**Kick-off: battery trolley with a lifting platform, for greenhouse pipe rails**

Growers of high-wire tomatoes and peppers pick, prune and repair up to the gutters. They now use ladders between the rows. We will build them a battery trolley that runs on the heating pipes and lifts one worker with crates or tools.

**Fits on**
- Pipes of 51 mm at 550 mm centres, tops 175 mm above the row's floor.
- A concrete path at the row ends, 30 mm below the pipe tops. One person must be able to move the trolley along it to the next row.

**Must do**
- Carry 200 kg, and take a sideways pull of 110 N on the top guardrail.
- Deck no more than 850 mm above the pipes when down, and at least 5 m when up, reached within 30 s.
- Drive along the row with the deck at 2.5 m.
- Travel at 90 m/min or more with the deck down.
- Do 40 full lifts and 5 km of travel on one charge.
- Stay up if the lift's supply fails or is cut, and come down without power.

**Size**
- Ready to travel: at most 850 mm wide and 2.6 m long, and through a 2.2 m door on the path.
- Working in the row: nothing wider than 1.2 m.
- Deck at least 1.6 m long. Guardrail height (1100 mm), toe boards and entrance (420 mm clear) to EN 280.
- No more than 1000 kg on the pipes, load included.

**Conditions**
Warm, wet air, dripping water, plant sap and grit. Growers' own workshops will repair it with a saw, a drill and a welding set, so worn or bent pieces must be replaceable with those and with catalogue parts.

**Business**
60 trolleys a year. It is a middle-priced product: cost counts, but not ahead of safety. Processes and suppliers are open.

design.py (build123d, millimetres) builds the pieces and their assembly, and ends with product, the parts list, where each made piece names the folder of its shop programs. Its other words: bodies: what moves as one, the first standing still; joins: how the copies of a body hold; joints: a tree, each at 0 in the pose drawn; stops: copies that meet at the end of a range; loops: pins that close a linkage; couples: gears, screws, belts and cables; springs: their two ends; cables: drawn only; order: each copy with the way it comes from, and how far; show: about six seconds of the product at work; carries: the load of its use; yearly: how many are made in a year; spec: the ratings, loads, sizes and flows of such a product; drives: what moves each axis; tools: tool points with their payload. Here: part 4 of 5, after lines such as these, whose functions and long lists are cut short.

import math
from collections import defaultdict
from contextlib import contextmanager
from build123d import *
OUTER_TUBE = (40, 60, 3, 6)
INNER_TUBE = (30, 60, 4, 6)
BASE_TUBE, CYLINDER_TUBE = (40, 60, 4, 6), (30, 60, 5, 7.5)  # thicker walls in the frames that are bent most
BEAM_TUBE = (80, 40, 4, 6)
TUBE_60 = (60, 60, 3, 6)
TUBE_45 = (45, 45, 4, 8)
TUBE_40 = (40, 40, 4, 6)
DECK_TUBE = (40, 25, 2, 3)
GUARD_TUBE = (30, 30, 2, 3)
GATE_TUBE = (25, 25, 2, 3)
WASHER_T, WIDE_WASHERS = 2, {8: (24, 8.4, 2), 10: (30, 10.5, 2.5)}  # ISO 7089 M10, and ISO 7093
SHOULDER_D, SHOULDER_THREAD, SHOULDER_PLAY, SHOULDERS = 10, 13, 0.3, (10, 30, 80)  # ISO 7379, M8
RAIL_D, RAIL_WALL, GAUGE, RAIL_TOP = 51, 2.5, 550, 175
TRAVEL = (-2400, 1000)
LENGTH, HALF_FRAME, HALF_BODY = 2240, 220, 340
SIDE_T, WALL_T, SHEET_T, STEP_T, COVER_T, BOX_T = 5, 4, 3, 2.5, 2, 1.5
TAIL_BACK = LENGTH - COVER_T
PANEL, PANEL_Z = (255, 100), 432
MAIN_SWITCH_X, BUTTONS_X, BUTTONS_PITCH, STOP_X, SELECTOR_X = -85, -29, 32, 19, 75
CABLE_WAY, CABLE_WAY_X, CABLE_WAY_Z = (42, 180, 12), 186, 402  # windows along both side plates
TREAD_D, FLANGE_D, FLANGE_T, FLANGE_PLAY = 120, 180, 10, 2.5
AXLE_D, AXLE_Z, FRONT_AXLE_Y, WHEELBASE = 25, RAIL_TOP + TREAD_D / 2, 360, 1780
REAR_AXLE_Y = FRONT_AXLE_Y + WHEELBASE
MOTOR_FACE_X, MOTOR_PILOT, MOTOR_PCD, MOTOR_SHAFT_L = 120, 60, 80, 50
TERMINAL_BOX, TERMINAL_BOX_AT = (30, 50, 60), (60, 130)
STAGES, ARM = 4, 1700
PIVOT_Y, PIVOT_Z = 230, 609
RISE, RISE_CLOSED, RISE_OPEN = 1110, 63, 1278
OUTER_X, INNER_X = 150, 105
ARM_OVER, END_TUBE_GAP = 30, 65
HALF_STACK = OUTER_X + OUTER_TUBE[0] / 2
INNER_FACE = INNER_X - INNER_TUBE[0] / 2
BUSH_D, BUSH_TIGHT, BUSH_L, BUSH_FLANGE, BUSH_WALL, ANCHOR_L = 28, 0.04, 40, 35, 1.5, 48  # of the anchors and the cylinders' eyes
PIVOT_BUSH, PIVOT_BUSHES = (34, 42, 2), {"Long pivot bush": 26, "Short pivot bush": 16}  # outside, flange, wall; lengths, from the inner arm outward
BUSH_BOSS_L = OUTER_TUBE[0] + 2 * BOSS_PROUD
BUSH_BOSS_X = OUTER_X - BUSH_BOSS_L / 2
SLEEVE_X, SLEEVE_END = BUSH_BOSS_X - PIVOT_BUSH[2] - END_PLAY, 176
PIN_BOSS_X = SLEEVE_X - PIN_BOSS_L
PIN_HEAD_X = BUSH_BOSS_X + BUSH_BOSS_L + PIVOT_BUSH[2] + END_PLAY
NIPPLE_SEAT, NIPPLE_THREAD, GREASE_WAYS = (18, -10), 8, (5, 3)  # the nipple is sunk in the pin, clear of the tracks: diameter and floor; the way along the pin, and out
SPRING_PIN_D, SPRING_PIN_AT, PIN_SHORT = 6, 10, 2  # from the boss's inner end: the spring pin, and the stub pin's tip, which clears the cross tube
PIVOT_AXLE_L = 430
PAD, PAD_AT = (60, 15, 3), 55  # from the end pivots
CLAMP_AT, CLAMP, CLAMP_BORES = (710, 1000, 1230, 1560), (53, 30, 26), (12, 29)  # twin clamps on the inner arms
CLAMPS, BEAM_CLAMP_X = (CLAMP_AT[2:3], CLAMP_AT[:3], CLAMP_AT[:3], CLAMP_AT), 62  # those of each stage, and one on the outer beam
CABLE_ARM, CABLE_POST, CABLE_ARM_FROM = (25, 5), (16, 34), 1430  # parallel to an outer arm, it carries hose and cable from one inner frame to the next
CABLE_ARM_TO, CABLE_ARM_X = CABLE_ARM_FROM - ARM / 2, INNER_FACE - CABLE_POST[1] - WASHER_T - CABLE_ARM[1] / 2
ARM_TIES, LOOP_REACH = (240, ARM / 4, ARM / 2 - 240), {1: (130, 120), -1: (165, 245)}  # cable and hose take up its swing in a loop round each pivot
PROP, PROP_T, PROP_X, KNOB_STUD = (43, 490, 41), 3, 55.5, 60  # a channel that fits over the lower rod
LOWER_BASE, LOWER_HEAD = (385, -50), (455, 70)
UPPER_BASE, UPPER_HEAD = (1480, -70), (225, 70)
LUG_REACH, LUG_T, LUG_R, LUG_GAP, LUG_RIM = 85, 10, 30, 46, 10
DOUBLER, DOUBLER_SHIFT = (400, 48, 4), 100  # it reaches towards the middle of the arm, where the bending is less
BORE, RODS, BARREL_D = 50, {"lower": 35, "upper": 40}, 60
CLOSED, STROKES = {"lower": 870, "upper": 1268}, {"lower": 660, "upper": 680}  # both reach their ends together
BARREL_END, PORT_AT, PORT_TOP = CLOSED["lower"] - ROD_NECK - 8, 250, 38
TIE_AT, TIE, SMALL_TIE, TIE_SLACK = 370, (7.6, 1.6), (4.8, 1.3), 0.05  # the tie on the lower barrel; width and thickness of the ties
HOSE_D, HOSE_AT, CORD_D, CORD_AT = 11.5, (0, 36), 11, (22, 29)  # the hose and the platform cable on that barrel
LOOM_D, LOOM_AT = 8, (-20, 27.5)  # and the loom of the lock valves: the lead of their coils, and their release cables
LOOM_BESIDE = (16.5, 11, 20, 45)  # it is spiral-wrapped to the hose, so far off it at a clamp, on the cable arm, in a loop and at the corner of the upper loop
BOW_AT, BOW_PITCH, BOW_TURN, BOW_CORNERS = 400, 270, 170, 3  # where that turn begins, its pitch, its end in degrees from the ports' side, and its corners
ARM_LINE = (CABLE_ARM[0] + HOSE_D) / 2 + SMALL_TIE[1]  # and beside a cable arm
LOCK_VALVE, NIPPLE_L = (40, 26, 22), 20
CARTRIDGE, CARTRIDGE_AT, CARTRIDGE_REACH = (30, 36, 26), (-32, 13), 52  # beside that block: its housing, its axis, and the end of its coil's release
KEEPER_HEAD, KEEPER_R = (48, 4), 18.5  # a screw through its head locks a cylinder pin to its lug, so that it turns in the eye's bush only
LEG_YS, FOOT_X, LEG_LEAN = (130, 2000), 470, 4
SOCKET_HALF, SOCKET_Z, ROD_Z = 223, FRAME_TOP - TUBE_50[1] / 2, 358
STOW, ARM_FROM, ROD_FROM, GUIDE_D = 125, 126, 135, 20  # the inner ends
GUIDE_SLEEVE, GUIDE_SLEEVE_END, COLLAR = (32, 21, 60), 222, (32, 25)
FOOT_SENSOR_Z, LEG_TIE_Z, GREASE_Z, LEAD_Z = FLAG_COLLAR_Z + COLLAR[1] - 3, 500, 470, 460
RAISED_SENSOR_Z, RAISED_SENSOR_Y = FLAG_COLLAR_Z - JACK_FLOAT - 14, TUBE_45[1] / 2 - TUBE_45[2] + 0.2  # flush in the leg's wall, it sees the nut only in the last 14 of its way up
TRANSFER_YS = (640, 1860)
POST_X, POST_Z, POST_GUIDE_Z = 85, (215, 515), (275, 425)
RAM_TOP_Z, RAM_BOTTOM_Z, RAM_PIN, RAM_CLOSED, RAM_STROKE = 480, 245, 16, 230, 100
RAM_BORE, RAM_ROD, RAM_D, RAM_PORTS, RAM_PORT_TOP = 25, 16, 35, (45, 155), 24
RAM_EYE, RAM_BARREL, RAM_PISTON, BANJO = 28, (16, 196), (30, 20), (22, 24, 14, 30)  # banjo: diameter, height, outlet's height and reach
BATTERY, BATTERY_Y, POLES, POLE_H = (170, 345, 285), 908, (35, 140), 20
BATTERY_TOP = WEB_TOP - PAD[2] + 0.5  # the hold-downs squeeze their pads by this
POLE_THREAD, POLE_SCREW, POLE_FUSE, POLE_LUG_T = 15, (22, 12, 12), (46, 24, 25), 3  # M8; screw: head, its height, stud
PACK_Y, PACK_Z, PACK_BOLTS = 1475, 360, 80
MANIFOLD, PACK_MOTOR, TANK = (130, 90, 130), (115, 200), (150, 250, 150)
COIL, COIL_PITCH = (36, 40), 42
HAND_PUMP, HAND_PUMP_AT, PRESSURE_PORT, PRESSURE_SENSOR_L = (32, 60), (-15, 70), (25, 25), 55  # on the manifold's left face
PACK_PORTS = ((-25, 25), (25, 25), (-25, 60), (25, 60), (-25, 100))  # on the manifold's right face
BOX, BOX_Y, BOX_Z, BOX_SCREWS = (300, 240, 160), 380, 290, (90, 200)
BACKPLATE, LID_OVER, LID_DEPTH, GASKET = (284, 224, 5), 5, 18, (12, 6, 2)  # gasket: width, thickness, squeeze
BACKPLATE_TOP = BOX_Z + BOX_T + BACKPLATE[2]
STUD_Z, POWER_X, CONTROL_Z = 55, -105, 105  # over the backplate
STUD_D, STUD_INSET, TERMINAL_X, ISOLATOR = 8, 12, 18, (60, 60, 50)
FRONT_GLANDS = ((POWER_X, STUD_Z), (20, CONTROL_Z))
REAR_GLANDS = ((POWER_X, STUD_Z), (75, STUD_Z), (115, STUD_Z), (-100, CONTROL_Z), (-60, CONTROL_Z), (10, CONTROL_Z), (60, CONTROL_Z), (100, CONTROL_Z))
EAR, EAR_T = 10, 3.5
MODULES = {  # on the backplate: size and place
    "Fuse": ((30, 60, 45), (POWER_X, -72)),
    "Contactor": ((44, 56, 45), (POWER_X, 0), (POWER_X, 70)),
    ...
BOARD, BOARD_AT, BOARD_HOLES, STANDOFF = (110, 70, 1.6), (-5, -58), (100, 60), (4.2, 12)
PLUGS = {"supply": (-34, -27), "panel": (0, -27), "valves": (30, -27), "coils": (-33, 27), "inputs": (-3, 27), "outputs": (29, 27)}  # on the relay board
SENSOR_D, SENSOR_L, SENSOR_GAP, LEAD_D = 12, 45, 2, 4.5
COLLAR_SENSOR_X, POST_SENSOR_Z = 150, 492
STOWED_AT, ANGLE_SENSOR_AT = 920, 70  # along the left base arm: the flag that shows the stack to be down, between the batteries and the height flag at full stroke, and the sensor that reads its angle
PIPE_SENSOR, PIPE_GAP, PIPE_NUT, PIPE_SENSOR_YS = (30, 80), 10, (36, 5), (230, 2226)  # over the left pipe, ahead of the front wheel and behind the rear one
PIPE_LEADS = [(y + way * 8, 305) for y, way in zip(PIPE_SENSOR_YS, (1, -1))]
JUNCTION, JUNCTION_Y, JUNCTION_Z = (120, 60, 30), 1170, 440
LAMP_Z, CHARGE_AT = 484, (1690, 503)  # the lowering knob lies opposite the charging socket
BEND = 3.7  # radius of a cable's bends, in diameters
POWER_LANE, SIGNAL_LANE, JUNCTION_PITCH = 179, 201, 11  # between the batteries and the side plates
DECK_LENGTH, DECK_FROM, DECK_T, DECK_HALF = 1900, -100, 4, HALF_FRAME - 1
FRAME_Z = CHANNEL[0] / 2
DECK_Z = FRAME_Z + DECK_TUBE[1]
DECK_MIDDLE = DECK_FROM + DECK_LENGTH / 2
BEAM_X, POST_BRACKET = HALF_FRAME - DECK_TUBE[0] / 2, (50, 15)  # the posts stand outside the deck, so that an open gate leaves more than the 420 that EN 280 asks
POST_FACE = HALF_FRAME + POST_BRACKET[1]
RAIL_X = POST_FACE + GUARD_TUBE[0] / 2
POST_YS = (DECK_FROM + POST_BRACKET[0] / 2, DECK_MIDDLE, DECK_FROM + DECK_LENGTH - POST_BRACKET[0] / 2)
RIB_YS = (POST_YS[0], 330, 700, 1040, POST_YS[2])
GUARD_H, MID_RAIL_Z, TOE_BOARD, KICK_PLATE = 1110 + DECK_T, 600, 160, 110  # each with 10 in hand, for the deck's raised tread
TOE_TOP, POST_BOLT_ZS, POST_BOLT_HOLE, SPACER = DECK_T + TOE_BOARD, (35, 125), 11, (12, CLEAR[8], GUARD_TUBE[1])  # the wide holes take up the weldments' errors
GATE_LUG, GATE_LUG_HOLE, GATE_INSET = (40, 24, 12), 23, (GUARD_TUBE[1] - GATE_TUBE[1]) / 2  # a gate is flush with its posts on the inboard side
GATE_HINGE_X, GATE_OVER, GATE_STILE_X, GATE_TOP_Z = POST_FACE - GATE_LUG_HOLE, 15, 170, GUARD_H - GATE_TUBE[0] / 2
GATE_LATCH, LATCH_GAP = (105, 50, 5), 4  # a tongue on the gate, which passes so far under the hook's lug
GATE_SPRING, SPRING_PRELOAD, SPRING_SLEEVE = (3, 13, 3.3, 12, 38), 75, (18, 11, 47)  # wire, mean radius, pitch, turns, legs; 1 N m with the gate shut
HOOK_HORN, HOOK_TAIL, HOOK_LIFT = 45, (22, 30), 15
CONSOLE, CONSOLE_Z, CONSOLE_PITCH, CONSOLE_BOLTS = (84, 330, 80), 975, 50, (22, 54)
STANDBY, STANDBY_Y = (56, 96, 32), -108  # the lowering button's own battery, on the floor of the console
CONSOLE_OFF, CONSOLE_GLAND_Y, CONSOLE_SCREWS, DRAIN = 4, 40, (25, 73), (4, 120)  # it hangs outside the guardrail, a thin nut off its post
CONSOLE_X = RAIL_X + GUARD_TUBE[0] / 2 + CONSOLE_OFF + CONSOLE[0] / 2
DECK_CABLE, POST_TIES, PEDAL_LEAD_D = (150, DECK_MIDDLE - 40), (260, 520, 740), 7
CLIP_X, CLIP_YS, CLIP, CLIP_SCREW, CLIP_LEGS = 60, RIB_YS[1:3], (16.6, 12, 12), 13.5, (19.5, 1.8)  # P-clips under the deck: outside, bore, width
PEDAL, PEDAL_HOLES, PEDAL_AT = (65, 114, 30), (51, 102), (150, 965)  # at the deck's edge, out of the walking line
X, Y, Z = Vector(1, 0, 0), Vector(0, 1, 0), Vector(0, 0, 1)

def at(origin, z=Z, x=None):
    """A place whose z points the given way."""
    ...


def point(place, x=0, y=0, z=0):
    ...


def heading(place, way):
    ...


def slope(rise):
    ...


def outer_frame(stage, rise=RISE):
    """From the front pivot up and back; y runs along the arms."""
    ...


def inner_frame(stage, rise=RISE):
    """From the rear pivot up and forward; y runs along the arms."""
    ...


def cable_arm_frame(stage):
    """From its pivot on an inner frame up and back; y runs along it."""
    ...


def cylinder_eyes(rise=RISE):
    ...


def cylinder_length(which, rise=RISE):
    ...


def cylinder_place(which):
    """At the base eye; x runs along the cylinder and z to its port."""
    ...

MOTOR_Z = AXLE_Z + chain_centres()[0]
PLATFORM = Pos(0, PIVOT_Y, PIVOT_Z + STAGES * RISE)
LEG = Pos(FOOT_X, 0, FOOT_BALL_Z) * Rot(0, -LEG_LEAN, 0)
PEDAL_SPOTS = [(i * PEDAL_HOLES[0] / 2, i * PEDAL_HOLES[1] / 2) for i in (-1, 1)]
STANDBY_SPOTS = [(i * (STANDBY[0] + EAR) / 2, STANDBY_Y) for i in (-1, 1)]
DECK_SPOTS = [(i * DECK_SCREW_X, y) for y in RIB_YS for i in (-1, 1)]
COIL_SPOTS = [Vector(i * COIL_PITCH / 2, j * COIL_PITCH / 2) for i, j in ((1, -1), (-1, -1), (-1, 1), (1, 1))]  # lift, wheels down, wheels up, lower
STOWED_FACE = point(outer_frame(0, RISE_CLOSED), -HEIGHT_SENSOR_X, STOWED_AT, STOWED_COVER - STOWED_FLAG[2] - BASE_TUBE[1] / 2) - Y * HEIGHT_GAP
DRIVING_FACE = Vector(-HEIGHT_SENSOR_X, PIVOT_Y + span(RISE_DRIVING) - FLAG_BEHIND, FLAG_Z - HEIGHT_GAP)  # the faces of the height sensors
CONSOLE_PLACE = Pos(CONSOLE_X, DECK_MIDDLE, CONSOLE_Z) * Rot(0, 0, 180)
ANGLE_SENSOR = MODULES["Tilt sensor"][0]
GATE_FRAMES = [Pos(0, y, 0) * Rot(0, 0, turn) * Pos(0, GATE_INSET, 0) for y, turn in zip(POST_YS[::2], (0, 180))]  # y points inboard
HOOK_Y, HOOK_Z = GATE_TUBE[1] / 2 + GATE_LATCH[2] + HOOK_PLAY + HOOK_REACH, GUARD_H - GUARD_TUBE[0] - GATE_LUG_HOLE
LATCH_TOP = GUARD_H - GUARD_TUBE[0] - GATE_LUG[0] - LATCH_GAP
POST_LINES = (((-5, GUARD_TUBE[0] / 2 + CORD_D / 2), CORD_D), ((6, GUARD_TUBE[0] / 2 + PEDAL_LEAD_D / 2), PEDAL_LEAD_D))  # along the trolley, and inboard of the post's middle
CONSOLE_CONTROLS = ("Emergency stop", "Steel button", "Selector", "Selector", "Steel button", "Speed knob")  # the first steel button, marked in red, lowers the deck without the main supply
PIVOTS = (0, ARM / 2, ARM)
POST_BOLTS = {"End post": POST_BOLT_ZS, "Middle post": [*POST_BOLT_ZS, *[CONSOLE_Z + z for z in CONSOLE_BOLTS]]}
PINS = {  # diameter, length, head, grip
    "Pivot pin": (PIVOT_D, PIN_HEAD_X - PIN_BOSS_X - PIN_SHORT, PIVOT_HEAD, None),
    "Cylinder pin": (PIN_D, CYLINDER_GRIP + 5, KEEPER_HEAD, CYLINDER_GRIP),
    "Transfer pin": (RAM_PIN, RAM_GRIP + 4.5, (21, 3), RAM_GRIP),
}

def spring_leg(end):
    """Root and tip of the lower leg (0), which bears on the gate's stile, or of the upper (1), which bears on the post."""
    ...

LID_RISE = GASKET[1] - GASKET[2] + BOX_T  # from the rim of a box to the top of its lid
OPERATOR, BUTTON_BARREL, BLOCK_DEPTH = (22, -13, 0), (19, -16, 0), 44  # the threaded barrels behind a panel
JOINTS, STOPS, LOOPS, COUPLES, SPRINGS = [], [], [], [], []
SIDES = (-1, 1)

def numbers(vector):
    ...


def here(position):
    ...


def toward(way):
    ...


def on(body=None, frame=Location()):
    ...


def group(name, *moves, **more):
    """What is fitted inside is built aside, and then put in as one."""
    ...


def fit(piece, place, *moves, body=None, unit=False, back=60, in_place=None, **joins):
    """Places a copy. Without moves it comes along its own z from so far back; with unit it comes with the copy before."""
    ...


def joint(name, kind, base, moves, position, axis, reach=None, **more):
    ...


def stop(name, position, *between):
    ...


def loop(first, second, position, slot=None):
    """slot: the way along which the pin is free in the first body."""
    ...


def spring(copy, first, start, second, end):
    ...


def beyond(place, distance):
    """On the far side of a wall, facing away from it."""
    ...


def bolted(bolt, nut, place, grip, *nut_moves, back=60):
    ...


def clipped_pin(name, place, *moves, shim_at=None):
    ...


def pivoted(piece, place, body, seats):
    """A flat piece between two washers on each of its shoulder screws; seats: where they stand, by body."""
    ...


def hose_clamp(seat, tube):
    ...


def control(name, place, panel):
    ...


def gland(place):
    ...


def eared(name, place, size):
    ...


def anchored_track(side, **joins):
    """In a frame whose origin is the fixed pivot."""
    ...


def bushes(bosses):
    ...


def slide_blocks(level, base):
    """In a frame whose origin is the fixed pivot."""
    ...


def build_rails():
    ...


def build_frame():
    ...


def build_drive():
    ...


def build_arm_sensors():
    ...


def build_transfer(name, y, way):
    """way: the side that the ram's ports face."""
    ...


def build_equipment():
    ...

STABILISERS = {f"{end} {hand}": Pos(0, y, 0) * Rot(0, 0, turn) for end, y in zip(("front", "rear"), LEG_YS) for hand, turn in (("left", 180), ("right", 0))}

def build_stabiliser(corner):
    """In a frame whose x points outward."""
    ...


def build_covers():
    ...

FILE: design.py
def lugs(place, beam):
    """place: the middle of the beam, with y towards the eye."""
    for side in SIDES:
        fit("Cylinder lug", place * at((side * (LUG_GAP + LUG_T) / 2 - LUG_T / 2, 0, 0), X), X * side * 170, weld=beam)


def build_outer_frame(stage):
    first, last = stage == 0, stage == STAGES - 1
    arms, bosses, sleeves, plugs = [], [], [], []
    for side in SIDES:
        place = at((side * OUTER_X, ARM * last, 0), -Y if last else Y, X * side)
        arms.append(fit("Base arm" if first else "End arm" if last else "Outer arm", place, X * side * 60))
        for s in PIVOTS:
            if (first and s == 0) or (last and s == ARM):
                sleeves.append(fit("Axle sleeve", at((side * SLEEVE_X, s, 0), X * side), weld=arms[-1]))
            else:
                seat = at((side * BUSH_BOSS_X, s, 0), X * side)
                bosses.append((fit("Bush boss", seat, weld=arms[-1]), seat))
    if first:
        fit("Stowed flag", at((-OUTER_X, STOWED_AT, -BASE_TUBE[1] / 2), Y, -X), -Z * 40, weld=arms[0])
    tube = None
    for s, way, short in ((0, -1, first), (ARM, 1, last)):
        if short:
            tube = fit("Outer cross tube", at((0, s, 0), X), Z * 60, weld=sleeves)
            plugs += [("60x40x4" if first else "60x40", at((side * OUTER_X, s + way * ARM_OVER, 0), Y * way), arm) for side, arm in zip(SIDES, arms)]
            continue
        y = s + way * (END_TUBE_GAP + TUBE_60[0] / 2)
        end = fit("End tube", at((0, y, 0), X), Y * way * 40, weld=arms)
        plugs += [("60x60", at((side * HALF_STACK, y, 0), X * side), end) for side in SIDES]
    if first:
        middle = Pos(0, LOWER_BASE[0] - LUG_REACH, LOWER_BASE[1])
        with group("outer beam", -Z * 60):
            beam = fit("Outer beam", middle * at((0, 0, 0), X), weld=arms)
            lugs(middle, beam)
            hose_clamp(middle * Pos(BEAM_CLAMP_X, 0, BEAM_TUBE[1] / 2), beam)
        plugs += [("80x40", middle * at((side * HALF_STACK, 0, 0), X * side), beam) for side in SIDES]
        eared("Angle sensor", at((BASE_TUBE[0] / 2 - OUTER_X, ANGLE_SENSOR_AT, 0), X), ANGLE_SENSOR)
    for boss, seat in bosses:
        for (name, length), end in zip(PIVOT_BUSHES.items(), (seat, beyond(seat, -BUSH_BOSS_L))):
            fit(name, end, back=-length - 2, press=boss)
    for size, place, open_tube in plugs:
        fit(f"Plug {size}", place, back=15, press=open_tube)
    for s in {1: [PAD_AT], STAGES - 1: [ARM - PAD_AT]}.get(stage, []):  # closed, they lie on the outer frame below
        for side, arm in zip(SIDES, arms):
            fit("Separator", at((side * OUTER_X, s, -OUTER_TUBE[1] / 2), -Z, Y), glue=arm)
    return tube


def cylinder_beam(name, eye, arms):
    """The lugs point away from the nearer end of the frame. Returns the beam, and the doubler on the side of the cables."""
    way, doublers = 1 if eye[1] > 0 else -1, []
    with on(frame=Pos(0, eye[0] - way * LUG_REACH, 0) * Rot(90 - 90 * way, 0, 0)):
        with group(name, Z * 120):
            beam = fit("Inner beam", at((0, 0, LOWER_HEAD[1]), X))
            lugs(Pos(0, 0, LOWER_HEAD[1]), beam)
            for side, arm in zip(SIDES, arms):
                face = at((side * INNER_FACE, 0, 0), X * -side, Y * -side)
                saddle = fit("Saddle", face * Pos(0, 0, DOUBLER[2]), back=-40, weld=beam)
                doublers.append(fit("Doubler", at((side * INNER_FACE, DOUBLER_SHIFT, 0), X * -side), back=-40, weld=[saddle, arm]))
    return beam, doublers[1]


def stow_prop(beam):
    with on(frame=Pos(PROP_X, LOWER_HEAD[0] - LUG_REACH, LOWER_HEAD[1] - BEAM_TUBE[1] / 2)):
        fit("Rivet nut M8", at((0, 0, 0), -Z), back=20, crimp=beam)
        fit("Service prop", Pos(0, 0, -PROP[2]), -Z * 80)
        fit("Star knob", at((0, 0, -PROP[2]), -Z), back=KNOB_STUD + 5)


def build_inner_frame(stage):
    eyes = {1: {"lower head": LOWER_HEAD, "upper base": UPPER_BASE}, 3: {"upper head": UPPER_HEAD}}.get(stage, {})
    thick = stage != 2
    arms = [fit("Cylinder arm" if thick else "Inner arm", at((side * INNER_X, 0, 0), Y, X * side), X * side * 60) for side in SIDES]
    bosses, tubes, axle_at = {}, {}, {0: 0, STAGES - 1: ARM}.get(stage)
    for s in PIVOTS:
        bosses[s] = [fit("Axle sleeve" if s == axle_at else "Pin boss", at((side * PIN_BOSS_X, s, 0), X * side), weld=arm) for side, arm in zip(SIDES, arms)]
    for s in (0, ARM):
        tubes[s] = fit("Inner cross tube", at((0, s, 0), X), Z * 60, weld=bosses[s])
        for side, boss in zip(SIDES, bosses[s]):
            if s == axle_at:
                fit("Axle sleeve", at((side * SLEEVE_X, s, 0), X * side), weld=boss)
    beams = [cylinder_beam(name, eye, arms) for name, eye in eyes.items()]
    for k, s in enumerate((CABLE_ARM_TO, CABLE_ARM_FROM)):
        if stage != k * (STAGES - 1):
            fit("Cable post", at((INNER_FACE, s, 0), -X), weld=beams[k][1] if "lower head" in eyes else arms[1])
    for s, way in ((0, -1), (ARM, 1)):
        for side, arm in zip(SIDES, arms):
            fit("Plug 60x30x5" if thick else "Plug 60x30", at((side * INNER_X, s + way * ARM_OVER, 0), Y * way), back=15, press=arm)
            if stage < STAGES - 1:  # the next inner frame closes on to these
                fit("Separator", at((side * INNER_X, s - way * PAD_AT, INNER_TUBE[1] / 2), Z, Y), glue=arm)
    if "lower head" in eyes:
        stow_prop(beams[0][0])
    for s in CLAMPS[stage]:
        hose_clamp(at((INNER_FACE, s, 0), -X, Z), arms[1])
    return bosses, tubes


def pivot_pins(stage, s, bosses):
    with on(f"inner {stage + 1}", inner_frame(stage)):
        for side, boss in zip(SIDES, bosses[s]):
            head = at((side * PIN_HEAD_X, s, 0), X * side)
            pin = fit("Pivot pin", head, back=PINS["Pivot pin"][1] + 2)
            fit("Spring pin 6x40", Pos(side * (PIN_BOSS_X + SPRING_PIN_AT), s, 0), back=50 if s else -50, press=[boss, pin])
            fit("Grease nipple", head * Pos(0, 0, NIPPLE_SEAT[1]), back=20)


def pivot_axle(body, frame, s, tube, way=1):
    with on(body, frame):
        shaft = fit("Pivot axle", at((0, s, 0), X), back=PIVOT_AXLE_L + 20)
        fit("Spring pin 6x40", Pos(0, s, 0), back=50 * way, press=[tube, shaft])


def build_lift_cylinder(which, base, head, lugs_point):
    """lugs_point: the way from each beam to its eye."""
    place, length = cylinder_place(which), cylinder_length(which)
    case, rod = f"{which} barrel", f"{which} rod"
    with on(case, place):
        with group(f"{which} cylinder", X * 250, Z * 200, X * 2400):
            tube = fit(case.capitalize(), Location())
            piston = fit(rod.capitalize(), Pos(length - CLOSED[which], 0, 0), body=rod, unit=True)
            for body, x, eye in ((case, 0, tube), (rod, length, piston)):
                fit("Eye bush", at((x, -BUSH_L / 2, 0), Y), body=body, press=eye)
            fit(f"{which.capitalize()} lock valve", Pos(PORT_AT, 0, PORT_TOP))
    eyes = cylinder_eyes()[which]
    for body, eye, way in zip((base, head), eyes, lugs_point):
        with on(body):
            seat = at(eye + X * (LUG_GAP / 2 + LUG_T), X, way)
            under_arm = (X * 75, -Z * 30, X * 400) if body == "outer 1" else ()
            clipped_pin("Cylinder pin", seat, *under_arm, shim_at=LUG_GAP + 2 * LUG_T)
            fit("Screw M6x12", seat * Pos(KEEPER_R, 0, KEEPER_HEAD[1]), back=20)
    if which == "lower":
        fit("Cable tie", place * at((TIE_AT, 0, 0), X), body=case, in_place="tied", tie=tube)
    joint(case, "hinge", base, case, eyes[0], X)
    joint(f"{which} cylinder", "slide", case, rod, eyes[0], heading(place, X), [cylinder_length(which, rise) - length for rise in (RISE_CLOSED, RISE_OPEN)])
    loop(rod, head, eyes[1])


def build_cable_arm(stage):
    """With its frame and the next, and the outer arm between them, it forms a parallelogram, whose length its slot leaves free. Only the first carries the hose."""
    name, below, above = f"cable arm {stage + 1}", f"inner {stage + 1}", f"inner {stage + 2}"
    with on(frame=cable_arm_frame(stage)):
        seats = {body: at((-CABLE_ARM[1] / 2 - WASHER_T, y, 0), X) for body, y in ((below, 0), (above, ARM / 2))}
        link = pivoted("Cable arm", at((-CABLE_ARM[1] / 2, ARM / 4, 0), X), name, seats)
        for way in SIDES[:1 + (stage == 0)]:
            for y in ARM_TIES:
                fit("Arm tie", at((0, y + way * 2 * SMALL_TIE[0], 0), Y * way, Z * way), body=name, in_place="tied", tie=link)
        joint(name, "hinge", below, name, (0, 0, 0), X)
        loop(name, above, (0, ARM / 2, 0), slot=Y)

def build_scissors():
    with on(frame=Pos(0, PIVOT_Y, PIVOT_Z)):
        slide_blocks("lower", "chassis")
    axle_tubes = {}
    for stage in range(STAGES):
        outer, inner = f"outer {stage + 1}", f"inner {stage + 1}"
        for body in (inner, outer) if stage == 0 else (outer, inner):
            if body == outer:
                with group(outer, *((Z * 200, -Y * 1600) if stage == 0 else (-Y * 300,))), on(outer, outer_frame(stage)):
                    axle_tubes[outer] = build_outer_frame(stage)
                if stage:
                    pivot_pins(stage - 1, ARM, bosses)
                else:
                    pivot_axle(outer, outer_frame(0), 0, axle_tubes[outer])
            else:
                with group(inner, heading(inner_frame(stage), Y) * 1900 if stage else Z * 300), on(inner, inner_frame(stage)):
                    bosses, tubes = build_inner_frame(stage)
                if stage:
                    pivot_pins(stage, 0, bosses)
                else:
                    pivot_axle(inner, inner_frame(0), 0, tubes[0])
        pivot_pins(stage, ARM / 2, bosses)
        if stage:
            joint(f"stage {stage + 1}", "hinge", f"inner {stage}", outer, outer_frame(stage).position, X)
            loop(f"outer {stage}", inner, inner_frame(stage).position)
        else:
            joint("lift", "hinge", "chassis", outer, outer_frame(0).position, X)
        joint(f"cross {stage + 1}", "hinge", outer, inner, point(outer_frame(stage), y=ARM / 2), -X)
        if stage == 1:
            build_lift_cylinder("lower", "outer 1", "inner 2", (heading(outer_frame(0), Y), heading(inner_frame(1), Y)))
    build_lift_cylinder("upper", "inner 2", "inner 4", (heading(inner_frame(1), -Y), heading(inner_frame(3), Y)))
    for stage in range(STAGES - 1):
        build_cable_arm(stage)
    joint("platform", "hinge", f"inner {STAGES}", "platform", PLATFORM.position, X)
    with on("platform", PLATFORM), group("platform", Z * 200):
        build_platform()
    pivot_axle(inner, inner_frame(STAGES - 1), ARM, tubes[ARM], -1)
    pivot_axle(outer, outer_frame(STAGES - 1), ARM, axle_tubes[outer], -1)


GATE_OPEN = 91.3  # it meets the side rails


def build_gate(name, post, side_rail):
    """In a frame on the gate's line, whose y points inboard. Its spring swings it shut against that post, and the hook under that rail catches it."""
    half, lock = GATE_TUBE[0] / 2, name + " lock"
    lower, upper = [Pos(GATE_HINGE_X, 0, z - half - WASHER_T) for z in (MID_RAIL_Z, GATE_TOP_Z)]
    for seat in (lower, upper):
        fit("Washer M10", seat)
    with on(name), group(name, Y * 80, Z * 700, turn={"at": here(lower.position), "axis": toward(-Z), "angle": 45}):
        rails = [fit("Gate rail", at((0, 0, MID_RAIL_Z), X))]
        stiles = [fit("Gate stile", Pos(side * GATE_STILE_X, 0, 0), weld=rails) for side in SIDES]
        rails.append(fit("Gate rail", at((0, 0, GATE_TOP_Z), X), Z * 40, weld=stiles))
        latch = fit("Gate latch", at((half - GATE_STILE_X - GATE_LATCH[0] / 2, half, LATCH_TOP - GATE_LATCH[1] / 2), Y), weld=stiles[0])
    fit("Washer M10", upper * Pos(0, 0, SHOULDERS[1] - WASHER_T))
    fit("Shoulder screw", upper)
    with on(frame=Pos(GATE_HINGE_X, 0, MID_RAIL_Z + half + WIDE_WASHERS[10][2])):
        fit("Wide washer M10", Pos(0, 0, -WIDE_WASHERS[10][2]))
        spring(fit("Gate spring", Location(), Y * 100, -X * 150, Z * 600), name, spring_leg(0)[1], "platform", spring_leg(1)[1])
        fit("Spring sleeve", Location())
        fit("Wide washer M10", Pos(0, 0, SPRING_SLEEVE[2]))
    fit("Long shoulder screw", lower, back=100)
    seat = at((-RAIL_X, HOOK_Y, HOOK_Z), X)
    hook = pivoted("Latch hook", seat * Pos(0, 0, WASHER_T), lock, {"platform": seat})
    joint(lock, "hinge", "platform", lock, seat.position, -X, (0, HOOK_LIFT), holds_by="hand")
    joint(name, "hinge", "platform", name, (GATE_HINGE_X, 0, MID_RAIL_Z), -Z, (0, GATE_OPEN), after={lock: HOOK_LIFT}, holds_by=[hook, latch])
    stop(lock, 0, hook, side_rail)
    stop(lock, HOOK_LIFT, hook, side_rail)
    stop(name, 0, latch, post)


def build_guardrail(side):
    """In a frame on the deck beams. Each side has the hinge of one gate and the hook of the other. Returns the post that this one strikes, and the top rail."""
    x, half = side * RAIL_X, GATE_TUBE[0] / 2
    with group(f"guardrail {side}", X * side * 100):
        middle = fit("Middle post", at((x, DECK_MIDDLE, 0), Z, Y))
        ends = []
        for way, y in zip(SIDES, POST_YS[::2]):
            knee = fit("Knee rail", at((x, DECK_MIDDLE, MID_RAIL_Z), Y * way), weld=middle)
            ends.append(fit("End post", at((x, y, 0), Z, Y * way), Y * way * 40, weld=knee))
        top = fit("Top rail", at((x, DECK_MIDDLE, GUARD_H - GUARD_TUBE[0] / 2), Y, Z), Z * 60, weld=ends + [middle])
        for post, y in zip((ends[0], middle, ends[1]), POST_YS):
            for z in POST_BOLTS[post.split("-")[0]]:
                fit("Spacer", at((side * POST_FACE, y, z), X * side), back=40, weld=post)
        for way, frame, post in zip(SIDES, GATE_FRAMES, ends):
            with on(frame=frame):
                if side != way:
                    for z in (MID_RAIL_Z, GATE_TOP_Z):
                        fit("Gate lug", at((POST_FACE, 0, z - half - WASHER_T - GATE_LUG[2]), Z, -X), -X * 40, weld=post)
                else:
                    fit("Gate lug", at((-RAIL_X - GATE_LUG[2], HOOK_Y, HOOK_Z + GATE_LUG_HOLE), X, -Z), -Z * 40, weld=top)
    fit("Toe board", at((side * HALF_FRAME, DECK_MIDDLE, 0), X * -side, Y * -side), Z * TOE_TOP)
    for y in POST_YS:
        for z in POST_BOLT_ZS:  # the low heads lie inboard, where they narrow the way in less than the nuts would
            seat = at((side * (HALF_FRAME - COVER_T), y, z), X * -side)
            fit("Wide washer M8", seat, back=10)
            bolted("Screw M8x60", "Lock nut M8", seat * Pos(0, 0, WIDE_WASHERS[8][2]), WIDE_WASHERS[8][2] + COVER_T + POST_BRACKET[1] + GUARD_TUBE[0], back=100)
    return ends[side > 0], top


def build_console():
    """In a frame under the middle of the console, whose x points at its post."""
    seats = [at((CONSOLE[0] / 2 + CONSOLE_OFF + GUARD_TUBE[0], 0, z), X) for z in CONSOLE_BOLTS]
    for seat in seats:
        bolted("Screw M8x50", "Thin nut M8", seat, GUARD_TUBE[0])
    with group("console", -X * 80):
        box = fit("Console", Location())
        for side in SIDES:
            gland(at((0, side * CONSOLE_GLAND_Y, 0), -Z))
        fit("Standby battery", Pos(0, STANDBY_Y, BOX_T), back=CONSOLE[2])
        for x, y in STANDBY_SPOTS:
            fit("Tapping screw 2.9", Pos(x, y, BOX_T + EAR_T), back=CONSOLE[2])
    for seat in seats:
        fit("Lock nut M8", beyond(seat, GUARD_TUBE[0] + CONSOLE_OFF + BOX_T), back=25)
    with on(frame=Pos(0, 0, CONSOLE[2] + LID_RISE)), group("console lid", Z * 100):
        cover = fit("Console lid", at((0, 0, 0), -Z, -X))
        fit("Console gasket", at((0, 0, -BOX_T), -Z), glue=cover, rests=box)  # the four screws keep it squeezed by a third
        for k, name in enumerate(CONSOLE_CONTROLS):
            control(name, Pos(0, (k - 2.5) * CONSOLE_PITCH, 0), BOX_T)
    for side in SIDES:
        for i in SIDES:
            fit("Tapping screw 2.9", at((i * CONSOLE_SCREWS[0], side * (CONSOLE[1] + LID_OVER) / 2, CONSOLE_SCREWS[1]), Y * side))


def build_platform():
    level = FRAME_Z + DECK_TUBE[1] / 2
    beams = [fit("Deck beam", at((side * BEAM_X, 0, level), Y), X * side * 60) for side in SIDES]
    for y in RIB_YS:
        fit("Deck rib", at((0, y, level), X), Z * 60, weld=beams)
    anchors, brackets = [], defaultdict(list)
    for side, beam in zip(SIDES, beams):
        anchors.append(anchored_track(side, weld=beam))
        for y in POST_YS:
            brackets[y].append(fit("Post bracket", at((side * (HALF_FRAME + POST_BRACKET[1] / 2), y, DECK_Z), Z, Y), X * side * 60, weld=beam))
    for way, y in zip(SIDES, POST_YS[::2]):
        fit("Kick plate", at((0, y + way * POST_BRACKET[0] / 2, DECK_Z), Y * way, X * -way), weld=brackets[y])
    bushes(anchors)
    for side, beam in zip(SIDES, beams):
        for way in SIDES:
            fit("Plug 40x25", at((side * BEAM_X, DECK_MIDDLE + way * DECK_LENGTH / 2, level), Y * way), back=15, press=beam)
    for y in CLIP_YS:
        seat = at((CLIP_X, y, FRAME_Z), -Z)
        fit("P-clip", seat)
        fit("Tapping screw 4.8", seat * Pos(CLIP_SCREW, 0, CLIP_LEGS[1]))
    slide_blocks("upper", "platform")
    with on(frame=Pos(0, 0, DECK_Z)):
        deck = fit("Deck", Location(), back=TOE_TOP + 30)
        for spot in DECK_SPOTS:
            fit("Tapping screw 4.8", Pos(*spot, DECK_T))
        fit("Grommet", Pos(*DECK_CABLE), snap=deck)
        fit("Foot switch", Pos(*PEDAL_AT, DECK_T) * Rot(0, 0, 180))
        for x, y in PEDAL_SPOTS:
            fit("Screw M4x8", Pos(PEDAL_AT[0] + x, PEDAL_AT[1] + y, DECK_T + EAR_T))
        guardrails = [build_guardrail(side) for side in SIDES]
        for name, frame, (post, side_rail) in zip(("front gate", "rear gate"), GATE_FRAMES, guardrails):
            with on(frame=frame):
                build_gate(name, post, side_rail)
        with on(frame=CONSOLE_PLACE):
            build_console()
        for z in POST_TIES:
            fit("Post tie", at((RAIL_X, DECK_MIDDLE, z), Z, Y), in_place="tied", tie="Middle post-2")


build_rails()
joint("travel", "slide", "rails", "chassis", (0, FRONT_AXLE_Y, AXLE_Z), Y, TRAVEL, lifts_off=True)
with on("chassis"):
    with group("base", Z * 300):
        build_frame()
        build_drive()
        build_arm_sensors()
        build_transfer("front transfer", TRANSFER_YS[0], 1)
        build_transfer("rear transfer", TRANSFER_YS[1], -1)
        build_equipment()
    for corner, frame in STABILISERS.items():
        with on(frame=frame):
            build_stabiliser(corner)
    build_covers()
    build_scissors()
ROLLING = math.radians(TREAD_D / 2)  # mm of travel for each degree of an axle
COUPLES += [{"follows": "travel", "drive": "drive axle", "ratio": ROLLING, "between": ["Rail pipe-1", "Rail wheel-3"], "friction": True, "planet": True},
            {"follows": "front axle", "drive": "drive axle", "ratio": 1, "between": ["Rail wheel-1", "Rail pipe-1"], "friction": True, "planet": True}]


# ---------------------------------------------------------------- cables and hoses

CABLES = []


def fast(body, *corners, frame=Location()):
    return [(body, point(frame, *corner)) for corner in corners]


def cable(d, corners, finish="black rubber"):
    """Straight from corner to corner, and round each in a bend. A corner with two bodies is a loop that leads from one to the other."""
    ways = [(end - start).normalized() for (_, start), (_, end) in zip(corners, corners[1:])]
    through = [(*corners[0], ways[0])]
    for (body, corner), before, after in zip(corners[1:], ways, ways[1:]):
        reach = BEND * d * math.tan(math.radians(before.get_angle(after)) / 2)
        first, second = body if isinstance(body, tuple) else (body, body)
        through += [(first, corner - before * reach, before), (second, corner + after * reach, after)] if reach > 1 else [(body, corner, after)]
    through.append((*corners[-1], ways[-1]))
    CABLES.append({"d": d, "finish": finish, "through": [[body, [round(v, 2) for v in spot], numbers(way)] for body, spot, way in through]})


def wire(d, *corners, finish="black rubber"):
    cable(d, fast("chassis", *corners), finish)


def module_top(name, x=0, y=0):
    size, spot = MODULES[name][:2]
    return Vector(spot[0] + x, BOX_Y + spot[1] + y, BACKPLATE_TOP + size[2])


def stud(name, end, k=0):
    size, *spots = MODULES[name]
    return Vector(spots[k][0], BOX_Y + spots[k][1] + end * (size[1] / 2 - STUD_INSET), BACKPLATE_TOP + STUD_Z)


def plug(name):
    return Vector(BOARD_AT[0] + PLUGS[name][0], BOX_Y + BOARD_AT[1] + PLUGS[name][1], BACKPLATE_TOP - BACKPLATE[2] + STANDOFF[1] + BOARD[2])


def level(spot, z):
    return Vector(spot.X, spot.Y, z)


def through_gland(k, inside, outside):
    """Two corners on the line of a rear gland, so far inside and outside the wall."""
    x, z = REAR_GLANDS[k]
    return [(x, BOX_Y + BOX[1] / 2 + y, BACKPLATE_TOP + z) for y in (-inside, outside)]


def lay_power():
    red, lug, stud_z = "red rubber", Y * STUD_D / 2, BACKPLATE_TOP + STUD_Z
    pole_x, pole_y, pole_z = BATTERY[0] / 2 - POLES[0], BATTERY_Y + POLES[1], BATTERY_TOP + POLE_H - 6
    motor_y, motor_z = PACK_Y - MANIFOLD[1] / 2 - PACK_MOTOR[1] - STUD_INSET, PACK_Z + MANIFOLD[2] / 2
    live, switched, studs_y = MAIN_SWITCH_X + TERMINAL_X, MAIN_SWITCH_X - TERMINAL_X, ISOLATOR[2] + STUD_INSET
    wire(11, (9 - pole_x, BATTERY_Y - POLES[1], pole_z), (pole_x - 9, BATTERY_Y - POLES[1], pole_z))
    fused_x, fused_y = -pole_x - POLE_FUSE[1], pole_y + POLE_FUSE[1] / 2
    wire(11, (fused_x, fused_y, pole_z), (fused_x, 1105, pole_z), (fused_x, 1105, 448), (-POWER_LANE, 1105, 448), (-POWER_LANE, 217, 448),
         (live, 217, PANEL_Z), (live, studs_y, PANEL_Z), finish=red)
    wire(11, (switched, studs_y, PANEL_Z), (switched, 135, PANEL_Z), (POWER_X, 195, stud_z), stud("Fuse", -1) - lug, finish=red)
    wire(11, stud("Fuse", 1) + lug, stud("Contactor", -1) - lug, finish=red)
    wire(11, stud("Contactor", 1) + lug, stud("Contactor", -1, 1) - lug, finish=red)
    wire(11, stud("Contactor", 1, 1) + lug, through_gland(0, 0, 56)[1], (-CABLE_WAY_X, 585, stud_z), (-CABLE_WAY_X, 1150, stud_z),
         (-TERMINAL_X, 1150, motor_z), (-TERMINAL_X, motor_y, motor_z), finish=red)
    wire(11, (pole_x, pole_y + 9, pole_z), (pole_x, 1120, pole_z), (TERMINAL_X, 1160, motor_z), (TERMINAL_X, motor_y, motor_z))
    wire(7, (TERMINAL_X + STUD_D, motor_y + 6, motor_z), (POWER_LANE, motor_y + 6, 405), (POWER_LANE, 556, 405), *through_gland(1, 35, 56)[::-1],
         module_top("Drive controller", -20, 25))
    live = stud("Contactor", 1)
    wire(7, live + X * STUD_D / 2, live + X * 30, live + (55, 0, 22), live + (150, 0, 22), module_top("Drive controller", -20, -19), finish=red)
    terminals = Vector(MOTOR_FACE_X - TERMINAL_BOX_AT[1], REAR_AXLE_Y - TERMINAL_BOX[1] / 2, MOTOR_Z + TERMINAL_BOX_AT[0])
    wire(12, module_top("Drive controller", 20, 20), *through_gland(2, 30, 62), (198, 585, 378), (198, 1560, 378), (198, 1700, 448), (CABLE_WAY_X, 1760, LAMP_Z - 6),
         (CABLE_WAY_X, 1895, LAMP_Z - 6), (CABLE_WAY_X, 1935, LAMP_Z), (CABLE_WAY_X, 2050, LAMP_Z), terminals - Y * 65, terminals)
    (y, z), lane = CHARGE_AT, pole_x + 45
    socket = BLOCK_DEPTH - HALF_FRAME
    wire(5, (socket, y - 4, z), (-lane, y - 4, z), (-lane, 1130, z), (-lane, 1085, pole_z), (-lane, fused_y, pole_z), finish=red)
    wire(5, (socket, y + 4, z), (8 - lane, y + 4, z), (8 - lane, 1230, z), (lane, 1230, z), (lane, 1130, z), (lane, 1085, pole_z), (lane, pole_y, pole_z), (pole_x + 9, pole_y, pole_z))


def lay_control():
    high, low = BACKPLATE_TOP + CONTROL_Z, BACKPLATE_TOP + 38
    fused, main, pump = stud("Fuse", 1), stud("Contactor", 1), stud("Contactor", -1, 1)
    side = Vector(MODULES["Contactor"][0][0] / 2, 0, low - main.Z)
    wire(4, fused + X * STUD_D / 2, level(plug("supply"), fused.Z), plug("supply"), finish="red rubber")
    wire(4, module_top("Drive controller", -20, -50), level(module_top("Drive controller", -20, -50), high - 30), level(plug("supply"), high - 30) + X * 5, plug("supply") + X * 5)
    for coil, shift in ((main + side, -3), (pump + side, 3)):
        wire(4, plug("coils") + X * shift, level(plug("coils"), low) + X * shift, (-62 + shift, 358, low), (-62 + shift, coil.Y, low), coil)
    for name in ("inputs", "outputs"):
        wire(6, plug(name), level(plug(name), low + 5), (plug(name).X, module_top("PLC", 0, -45).Y, low + 5))
    wire(5, level(module_top("PLC", 45), low - 10), level(module_top("Drive controller", -35), low - 10))
    wire(4, level(module_top("PLC", 45, -30), low), (52, 385, low), (54, 345, low), (58, 325, low - 25), level(module_top("Tilt sensor", -20, 15), low - 25))
    wire(8, plug("panel"), level(plug("panel"), high - 45), (FRONT_GLANDS[1][0], 292, high), (FRONT_GLANDS[1][0], 190, high), (STOP_X, 120, PANEL_Z), (STOP_X, BLOCK_DEPTH, PANEL_Z))
    wire(3, (STOP_X + 15, 30, PANEL_Z), (SELECTOR_X - 15, 30, PANEL_Z))
    for i in SIDES:
        wire(3, (STOP_X - 15, 22, PANEL_Z + i * BUTTONS_PITCH / 2), (BUTTONS_X + 8.5, 22, PANEL_Z + i * BUTTONS_PITCH / 2))
    coils = [spot + (0, PACK_Y, PACK_Z + MANIFOLD[2] + COIL[1] / 2) for spot in COIL_SPOTS]
    wire(8, plug("valves"), level(plug("valves"), high - 8), *through_gland(6, 120, 60), (POWER_LANE, 575, 455), (POWER_LANE, 1340, 455), coils[0] - Y * 95, coils[0] - Y * COIL[0] / 2)
    wire(6, (HALF_FRAME - BLOCK_DEPTH, *CHARGE_AT), (110, *CHARGE_AT), coils[-1] + X * 80, coils[-1] + X * COIL[0] / 2)  # the lowering knob's Bowden cable
    for first, second in zip(coils, coils[1:]):
        rim = (second - first).normalized() * COIL[0] / 2
        wire(4, first + rim, second - rim)
    wire(6, module_top("PLC", -25, -37), level(module_top("PLC", -25, -37), high), *through_gland(3, 40, 48), (-POWER_LANE, 580, LAMP_Z - 4), (-POWER_LANE, 1850, LAMP_Z - 4),
         (-CABLE_WAY_X, 1930, LAMP_Z), (-CABLE_WAY_X, TAIL_BACK - BLOCK_DEPTH, LAMP_Z))


def lay_sensors():
    def to_junction(d, port, y, *corners, start=()):
        z = JUNCTION_Z + (port - 3.5) * JUNCTION_PITCH
        end = (-SIGNAL_LANE, JUNCTION_Y + math.copysign(JUNCTION[1] / 2, y - JUNCTION_Y), z)
        cable(d, [*start, *fast("chassis", *corners, (-SIGNAL_LANE, y, z), end)], "grey rubber")

    to_junction(9, 0, 572, module_top("PLC", -25, 10), level(module_top("PLC", -25, 10), BACKPLATE_TOP + CONTROL_Z), *through_gland(4, 28, 72))
    for y, way in zip(LEG_YS, (1, -1)):
        tail = y + way * (COLLAR[0] / 2 + SENSOR_GAP + SENSOR_L)
        turn = tail + way * 22
        to_junction(LEAD_D, 2, turn, (-COLLAR_SENSOR_X, tail, ROD_Z), (-COLLAR_SENSOR_X, turn, ROD_Z))
        to_junction(LEAD_D, 1, turn + way * 6, (COLLAR_SENSOR_X, tail, ROD_Z), (COLLAR_SENSOR_X, turn, ROD_Z), (100, turn, 318), (-COLLAR_SENSOR_X, turn, 318))
        for x, z in ((COLLAR_SENSOR_X - STOW, 323), (STOW - COLLAR_SENSOR_X, 328)):
            to_junction(LEAD_D, 1, turn + way * 6, (x, tail, ROD_Z), (x, turn, ROD_Z), (x - 40, turn, z), (-COLLAR_SENSOR_X, turn, z))
    tail, tied = COLLAR[0] / 2 + SENSOR_GAP + SENSOR_L, (TUBE_45[1] + LEAD_D) / 2
    inside = {"front left": (5, 260, (-165, 130, LEAD_Z), (-112, 135, 458), (-112, 197, 458), (-SIGNAL_LANE, 197, 465)),
              "front right": (6, 240, (112, 130, LEAD_Z), (112, 188, LEAD_Z), (40, 188, 474), (-SIGNAL_LANE, 188, 474)),
              "rear left": (5, 1860, (-CABLE_WAY_X - 8, 2000, LEAD_Z), (-CABLE_WAY_X - 8, 1976, LAMP_Z - 3), (-CABLE_WAY_X - 8, 1940, LAMP_Z - 3)),
              "rear right": (6, 1850, (170, 2000, LEAD_Z), (120, 2000, LAMP_Z + 8), (-CABLE_WAY_X, 2000, LAMP_Z + 8), (-CABLE_WAY_X, 1935, LAMP_Z + 8))}
    for corner, frame in STABILISERS.items():  # down the leg, and in a loop that hangs lower as the arm slides in
        on_leg = fast(f"{corner} arm", (0, tail, FOOT_SENSOR_Z), (0, tail + 20, FOOT_SENSOR_Z), (0, tail + 20, RAISED_SENSOR_Z - 30),
                      (0, tied, LEG_TIE_Z + 30), (0, tied, LEG_TIE_Z - 50), (-45, tied + 2, LEG_TIE_Z - 95), frame=frame * LEG)
        cable(LEAD_D, fast(f"{corner} arm", (0, RAISED_SENSOR_Y + SENSOR_L, RAISED_SENSOR_Z), (0, tail + 20, RAISED_SENSOR_Z), (0, tail + 20, RAISED_SENSOR_Z - 20), frame=frame * LEG), "grey rubber")
        to_junction(LEAD_D, *inside[corner], start=on_leg + fast("chassis", (HALF_FRAME + 85, tied + 2, LEAD_Z - 55), (HALF_FRAME + 25, 0, LEAD_Z), frame=frame))
    for y in TRANSFER_YS:
        tail = y - TUBE_40[0] / 2 - SENSOR_GAP - SENSOR_L
        to_junction(LEAD_D, 3, tail - 20, (-POST_X, tail, POST_SENSOR_Z), (-POST_X, tail - 20, POST_SENSOR_Z), (-150, tail - 20, 426))
    tail = STOWED_FACE - Y * SENSOR_L
    to_junction(LEAD_D, 7, tail.Y - 18, tail, tail - Y * 18)  # it turns down behind the left battery, which lifts out past it
    tail = DRIVING_FACE - Z * SENSOR_L
    to_junction(LEAD_D, 7, tail.Y - 65, tail, tail - Z * 17, Vector(-SIGNAL_LANE, tail.Y - 58, tail.Z - 17))
    inside = ((-1, 275, (-185, *PIPE_LEADS[0])), (4, 1880, (-190, *PIPE_LEADS[1]), (-190, 2070, PIPE_LEADS[1][1]), (-CABLE_WAY_X, 2040, LAMP_Z - 8), (-CABLE_WAY_X, 1935, LAMP_Z - 8)))
    for y, (hole, z), (port, lane, *corners) in zip(PIPE_SENSOR_YS, PIPE_LEADS, inside):
        to_junction(LEAD_D, port, lane, (-GAUGE / 2, y, RAIL_TOP + PIPE_GAP + PIPE_SENSOR[1]), (-GAUGE / 2, y, z), (-HALF_FRAME - 20, hole, z), *corners)
    tail = Vector(-MANIFOLD[0] / 2 - PRESSURE_SENSOR_L, PACK_Y + PRESSURE_PORT[0], PACK_Z + PRESSURE_PORT[1])
    to_junction(LEAD_D, 0, tail.Y, tail, tail - X * 30)
    outlet = (BASE_TUBE[0] / 2 - OUTER_X + ANGLE_SENSOR[2] / 2, ANGLE_SENSOR_AT)
    to_junction(LEAD_D, 4, 380, (-165, 340, 490), start=fast("outer 1", (*outlet, -ANGLE_SENSOR[1] / 2), (*outlet, -75), frame=outer_frame(0)))


def pack_port(k):
    return Vector(MANIFOLD[0] / 2 + NIPPLE_L, PACK_Y + PACK_PORTS[k][0], PACK_Z + PACK_PORTS[k][1])


def up_the_stack(stages, way, d, beside=(0, 0, 0, 0)):
    """Through the clamps of the left inner arms, or beside them, and from frame to frame along the cable arms. way: 1 over the clamps' screws and under the cable arms, -1 the reverse."""
    x, z, edge, corners = INNER_FACE - CLAMP[2] / 2, way * (CLAMP_BORES[1] / 2 + beside[0]), -way * (ARM_LINE + beside[1]), []
    out = Y.rotate(Axis.X, -slope(RISE))

    def round_post(stage, s, end, bodies):
        """end: 1 at the foot of a cable arm, -1 at its head. The line on the inside of the turn passes beside the cable arm."""
        return fast(bodies, X * (x - 7 - 7 * way * end - beside[2] * (end < 0)) + Y * s + out * (end * LOOP_REACH[way][end < 0] + beside[2 + (end < 0)]), frame=inner_frame(stage))

    for stage in stages:
        body, link, clamps = f"inner {stage + 1}", f"cable arm {stage + 1}", CLAMPS[stage]
        along = [(x, clamps[0] - (35 if stage else 70), z)]
        if stage:  # from the cable arm below, and inboard of the middle boss
            corners += round_post(stage, CABLE_ARM_TO, -1, (f"cable arm {stage}", body))
            along += [(x, clamps[0] + 35, z), (PIN_BOSS_X - d, ARM / 2, z), (x, clamps[1] - 35, z)]
        corners += fast(body, *along, (x, clamps[-1] + 35, z), frame=inner_frame(stage))
        if stage != stages[-1]:
            corners += round_post(stage, CABLE_ARM_FROM, 1, (body, link))
            corners += fast(link, (-d, ARM_TIES[0] - 90, edge), (0, ARM_TIES[0] - 25, edge), (0, ARM_TIES[-1] + 25, edge), (d if any(beside) else -d, ARM_TIES[-1] + 90, edge), frame=cable_arm_frame(stage))
    return corners


def over_the_beam(way):
    """Through the clamp on the outer beam, and in a bow on to the lower barrel."""
    x, middle, z = BEAM_CLAMP_X + way * CLAMP_BORES[1] / 2, LOWER_BASE[0] - LUG_REACH, LOWER_BASE[1] + (BEAM_TUBE[1] + CLAMP[2]) / 2
    return fast("outer 1", (x, middle - 90, z), (x, middle + 40, z), (x - 5, middle + 125, z + 85), frame=outer_frame(0))


def round_the_barrel(spot):
    """From its place in the tie, past the right side and the back of the lower barrel, and out on its left."""
    start = math.degrees(math.atan2(*spot))
    step = (start + BOW_TURN) / (BOW_CORNERS - 0.5)
    corner = Vector(BOW_AT, 0, math.hypot(*spot) / math.cos(math.radians(step / 2)))
    turn = [corner.rotate(Axis.X, (k + 0.5) * step - start) + X * (k + 0.5) * step * BOW_PITCH / 360 for k in range(BOW_CORNERS)]
    return fast("lower barrel", (BOW_AT, *spot), *turn, (turn[-1].X + BOW_PITCH / 8, BARREL_D, turn[-1].Z), frame=cylinder_place("lower"))

def lay_hoses():
    for k, (y, way) in enumerate(zip(TRANSFER_YS, (1, -1))):
        for port, reach in zip((pack_port(k + 2), pack_port(k)), RAM_PORTS):
            outlet, lane = Vector(BANJO[3], y + way * (RAM_PORT_TOP + BANJO[2]), RAM_TOP_Z - reach), CABLE_WAY_X - 1
            wire(10, port, (lane, port.Y, port.Z), (lane, PACK_Y - way * 200, port.Z), (lane, PACK_Y - way * 280, outlet.Z), (lane, outlet.Y, outlet.Z), outlet)
    nipple, top, port = LOCK_VALVE[0] / 2 + NIPPLE_L, PORT_TOP + LOCK_VALVE[2] / 2, pack_port(4)
    lower, upper, z = cylinder_place("lower"), cylinder_place("upper"), -CLAMP_BORES[1] / 2
    cable(HOSE_D, fast("chassis", port, (CABLE_WAY_X, port.Y, port.Z), (CABLE_WAY_X, 1300, 478), (CABLE_WAY_X, 530, 478), (76, 330, 490))
          + over_the_beam(1) + fast("lower barrel", (160, 0, top), (PORT_AT - nipple, 0, top), frame=lower))
    cable(HOSE_D, fast("lower barrel", (PORT_AT + nipple, 0, top), (305, 0, top), (TIE_AT - 15, *HOSE_AT), frame=lower)
          + round_the_barrel(HOSE_AT) + up_the_stack((0, 1), -1, HOSE_D)
          + fast("inner 2", (45, 1330, z - 6), (45, 1540, z - 6), frame=inner_frame(1)) + fast("upper barrel", (165, 0, top), (PORT_AT - nipple, 0, top), frame=upper))


def lay_lock_valves():
    """The release cables come from the pack's lowering valve, where the knob's Bowden cable divides, and the coils' lead from the relay board. As one loom they follow the lift hoses to both cylinders."""
    start = COIL_SPOTS[-1] + (COIL[0] / 2, PACK_Y, PACK_Z + MANIFOLD[2] + 9)
    lower, upper, axis = cylinder_place("lower"), cylinder_place("upper"), (CARTRIDGE_AT[0], PORT_TOP + CARTRIDGE_AT[1])
    x, middle, z = BEAM_CLAMP_X + CLAMP_BORES[1] / 2, LOWER_BASE[0] - LUG_REACH, LOWER_BASE[1] + BEAM_TUBE[1] / 2 + CLAMP[2] + LOOM_D / 2 + 0.5
    loom = (fast("chassis", (92, 330, 480)) + fast("outer 1", (x + 6, middle - 110, z), (x + 6, middle + 40, z), (x + 6, middle + 125, z + 60), frame=outer_frame(0))
            + fast("lower barrel", (150, *axis), (PORT_AT - CARTRIDGE_REACH, *axis), frame=lower))
    cable(LOOM_D, fast("chassis", start, (198, start.Y, start.Z), (198, 1300, 464), (198, 525, 464)) + loom)
    socket, (inside, outside) = plug("valves") + X * 7, through_gland(7, 120, 50)
    cable(6, fast("chassis", socket, level(socket, inside[2] - 20), inside, outside, (*outside[:2], 468), (outside[0], 400, 468)) + loom)
    cable(LOOM_D, fast("lower barrel", (PORT_AT + CARTRIDGE[0], *axis), (305, *axis), (TIE_AT - 15, *LOOM_AT), frame=lower)
          + round_the_barrel(LOOM_AT) + up_the_stack((0, 1), -1, LOOM_D, LOOM_BESIDE)
          + fast("inner 2", (54, 1330, -28), (54, 1580, -28), frame=inner_frame(1)) + fast("upper barrel", (130, *axis), (PORT_AT - CARTRIDGE_REACH, *axis), frame=upper))


def lay_platform():
    hole, deck, z = Vector(*DECK_CABLE, FRAME_Z - CLIP[0] / 2), PLATFORM * Pos(0, 0, DECK_Z), CLAMP_BORES[1] / 2
    lower, blocks = cylinder_place("lower"), CONSOLE[2] + LID_RISE - BOX_T - BLOCK_DEPTH

    def up_the_post(k):
        (y, inboard), _ = POST_LINES[k]
        x, gland_y = RAIL_X - inboard, math.copysign(CONSOLE_GLAND_Y, y)
        return fast("platform", (x, DECK_MIDDLE + y, POST_TIES[0] - 30), (x, DECK_MIDDLE + y, POST_TIES[-1] + 25), (x, DECK_MIDDLE + gland_y, POST_TIES[-1] + 100),
                    (CONSOLE_X, DECK_MIDDLE + gland_y, CONSOLE_Z - 75), (CONSOLE_X, DECK_MIDDLE + gland_y, CONSOLE_Z + blocks), frame=deck)

    cable(CORD_D, fast("chassis", module_top("PLC", 20, 30), *through_gland(5, 55, 70), (10, 570, 488), (47, 330, 488))
          + over_the_beam(-1) + fast("lower barrel", (115, 25, 85), (200, *CORD_AT), (TIE_AT, *CORD_AT), frame=lower)
          + round_the_barrel(CORD_AT) + up_the_stack(range(STAGES), 1, CORD_D) + fast(f"inner {STAGES}", (20, ARM - 45, z), frame=inner_frame(STAGES - 1))
          + fast("platform", (CLIP_X, 110, hole.Z), (CLIP_X, 745, hole.Z), hole, level(hole, DECK_Z + 110), frame=PLATFORM) + up_the_post(0))
    pedal = Vector(PEDAL_AT[0], PEDAL_AT[1] - PEDAL[1] / 2 - 10, DECK_T + PEDAL[2] / 2)
    cable(PEDAL_LEAD_D, fast("platform", pedal, pedal - Y * 35, pedal + (10, -35, 130), frame=deck) + up_the_post(1))
    halves = [{"Steel button": 8.5, "Speed knob": 10}.get(name, 19) for name in CONSOLE_CONTROLS]
    for k, (first, second) in enumerate(zip(halves, halves[1:])):
        y = (k - 2.5) * CONSOLE_PITCH
        cable(3, fast("platform", (0, y + first, blocks + 22), (0, y + CONSOLE_PITCH - second, blocks + 22), frame=deck * CONSOLE_PLACE))
    y = -1.5 * CONSOLE_PITCH  # the lowering button stands over its battery
    cable(3, fast("platform", (0, y, BOX_T + STANDBY[2]), (0, y, CONSOLE[2] + LID_RISE - 30), frame=deck * CONSOLE_PLACE))


for lay in (lay_power, lay_control, lay_sensors, lay_hoses, lay_lock_valves, lay_platform):
    lay()


# ---------------------------------------------------------------- the product

S235, S355, DC01, ALUMINIUM = "mild steel S235", "structural steel S355", "steel DC01", "aluminium 5052-H32"
BLACK, RED, GREY, ZINC = "#1e2023 paint", "#cc0f16 paint", "#a9adb0 paint", "zinc steel"

MADE = (
    (S235, BLACK, "Side plate, Nose, Tail plate, Front bulkhead, Rear bulkhead, Transfer web, Shelf, Battery tray, Hold-down, Sensor tab, Pipe tab, Motor bracket, Guide sleeve, Lock boss"),
    (S235, BLACK, "Post guide, Crank, Height flag, Cable arm, Kick plate"),
    (S355, BLACK, "Track, Anchor boss, Arm socket, Deck beam, Deck rib, Post bracket"),
    ("stainless steel 304", "stainless steel", "Track liner"),
    (DC01, BLACK, "Side cover, Wheel guard, Drive pan, Access plate, Pole cover"),
    (DC01, GREY, "Electrical box, Box lid, Console, Console lid"),
    (ALUMINIUM, "aluminium", "Front step, Rear step, Deck, Toe board, Backplate"),
    (ALUMINIUM, "#85888b paint", "Panel face"),
    ("steel C45", BLACK, "Rail wheel, Collar"),
    ("hardened shaft steel", ZINC, "Front axle, Drive axle"),
    (S355, RED, "Outer arm, End arm, Base arm, Inner arm, Cylinder arm, End tube, Inner cross tube, Outer cross tube, Bush boss, Pin boss, Axle sleeve"),
    (S355, RED, "Outer beam, Inner beam, Cylinder lug, Saddle, Doubler, Cable post, Stowed flag"),
    (S355, "#d98a12 paint", "Service prop"),
    ("alloy steel 42CrMo4", "chrome", "Pivot pin, Pivot axle, Cylinder pin"),
    ("alloy steel 42CrMo4", ZINC, "Transfer pin"),
    ("acetal (POM)", "white plastic", "Slide block"),
    ("rubber EPDM", "black rubber", "Separator"),
    ("foam", "black rubber", "Lid gasket, Console gasket"),
    (S355, ZINC, "Stabiliser arm, Guide rod, Leg, Leg cap, Inner leg, Jack nut, Foot block, Carrier plate, Transfer post"),
    ("steel C45", ZINC, "Jack screw"),
    (S235, ZINC, "End disc, Thrust sleeve, Spring sleeve, Latch hook, Wheel spacer"),
    ("spring steel", ZINC, "Foot spring, Gate spring"),
    (S355, GREY, "End post, Middle post, Top rail, Knee rail, Gate rail, Gate stile, Gate lug"),
    (S235, GREY, "Spacer, Gate latch"),
    ("FR4", "green plastic", "Relay board"),
)
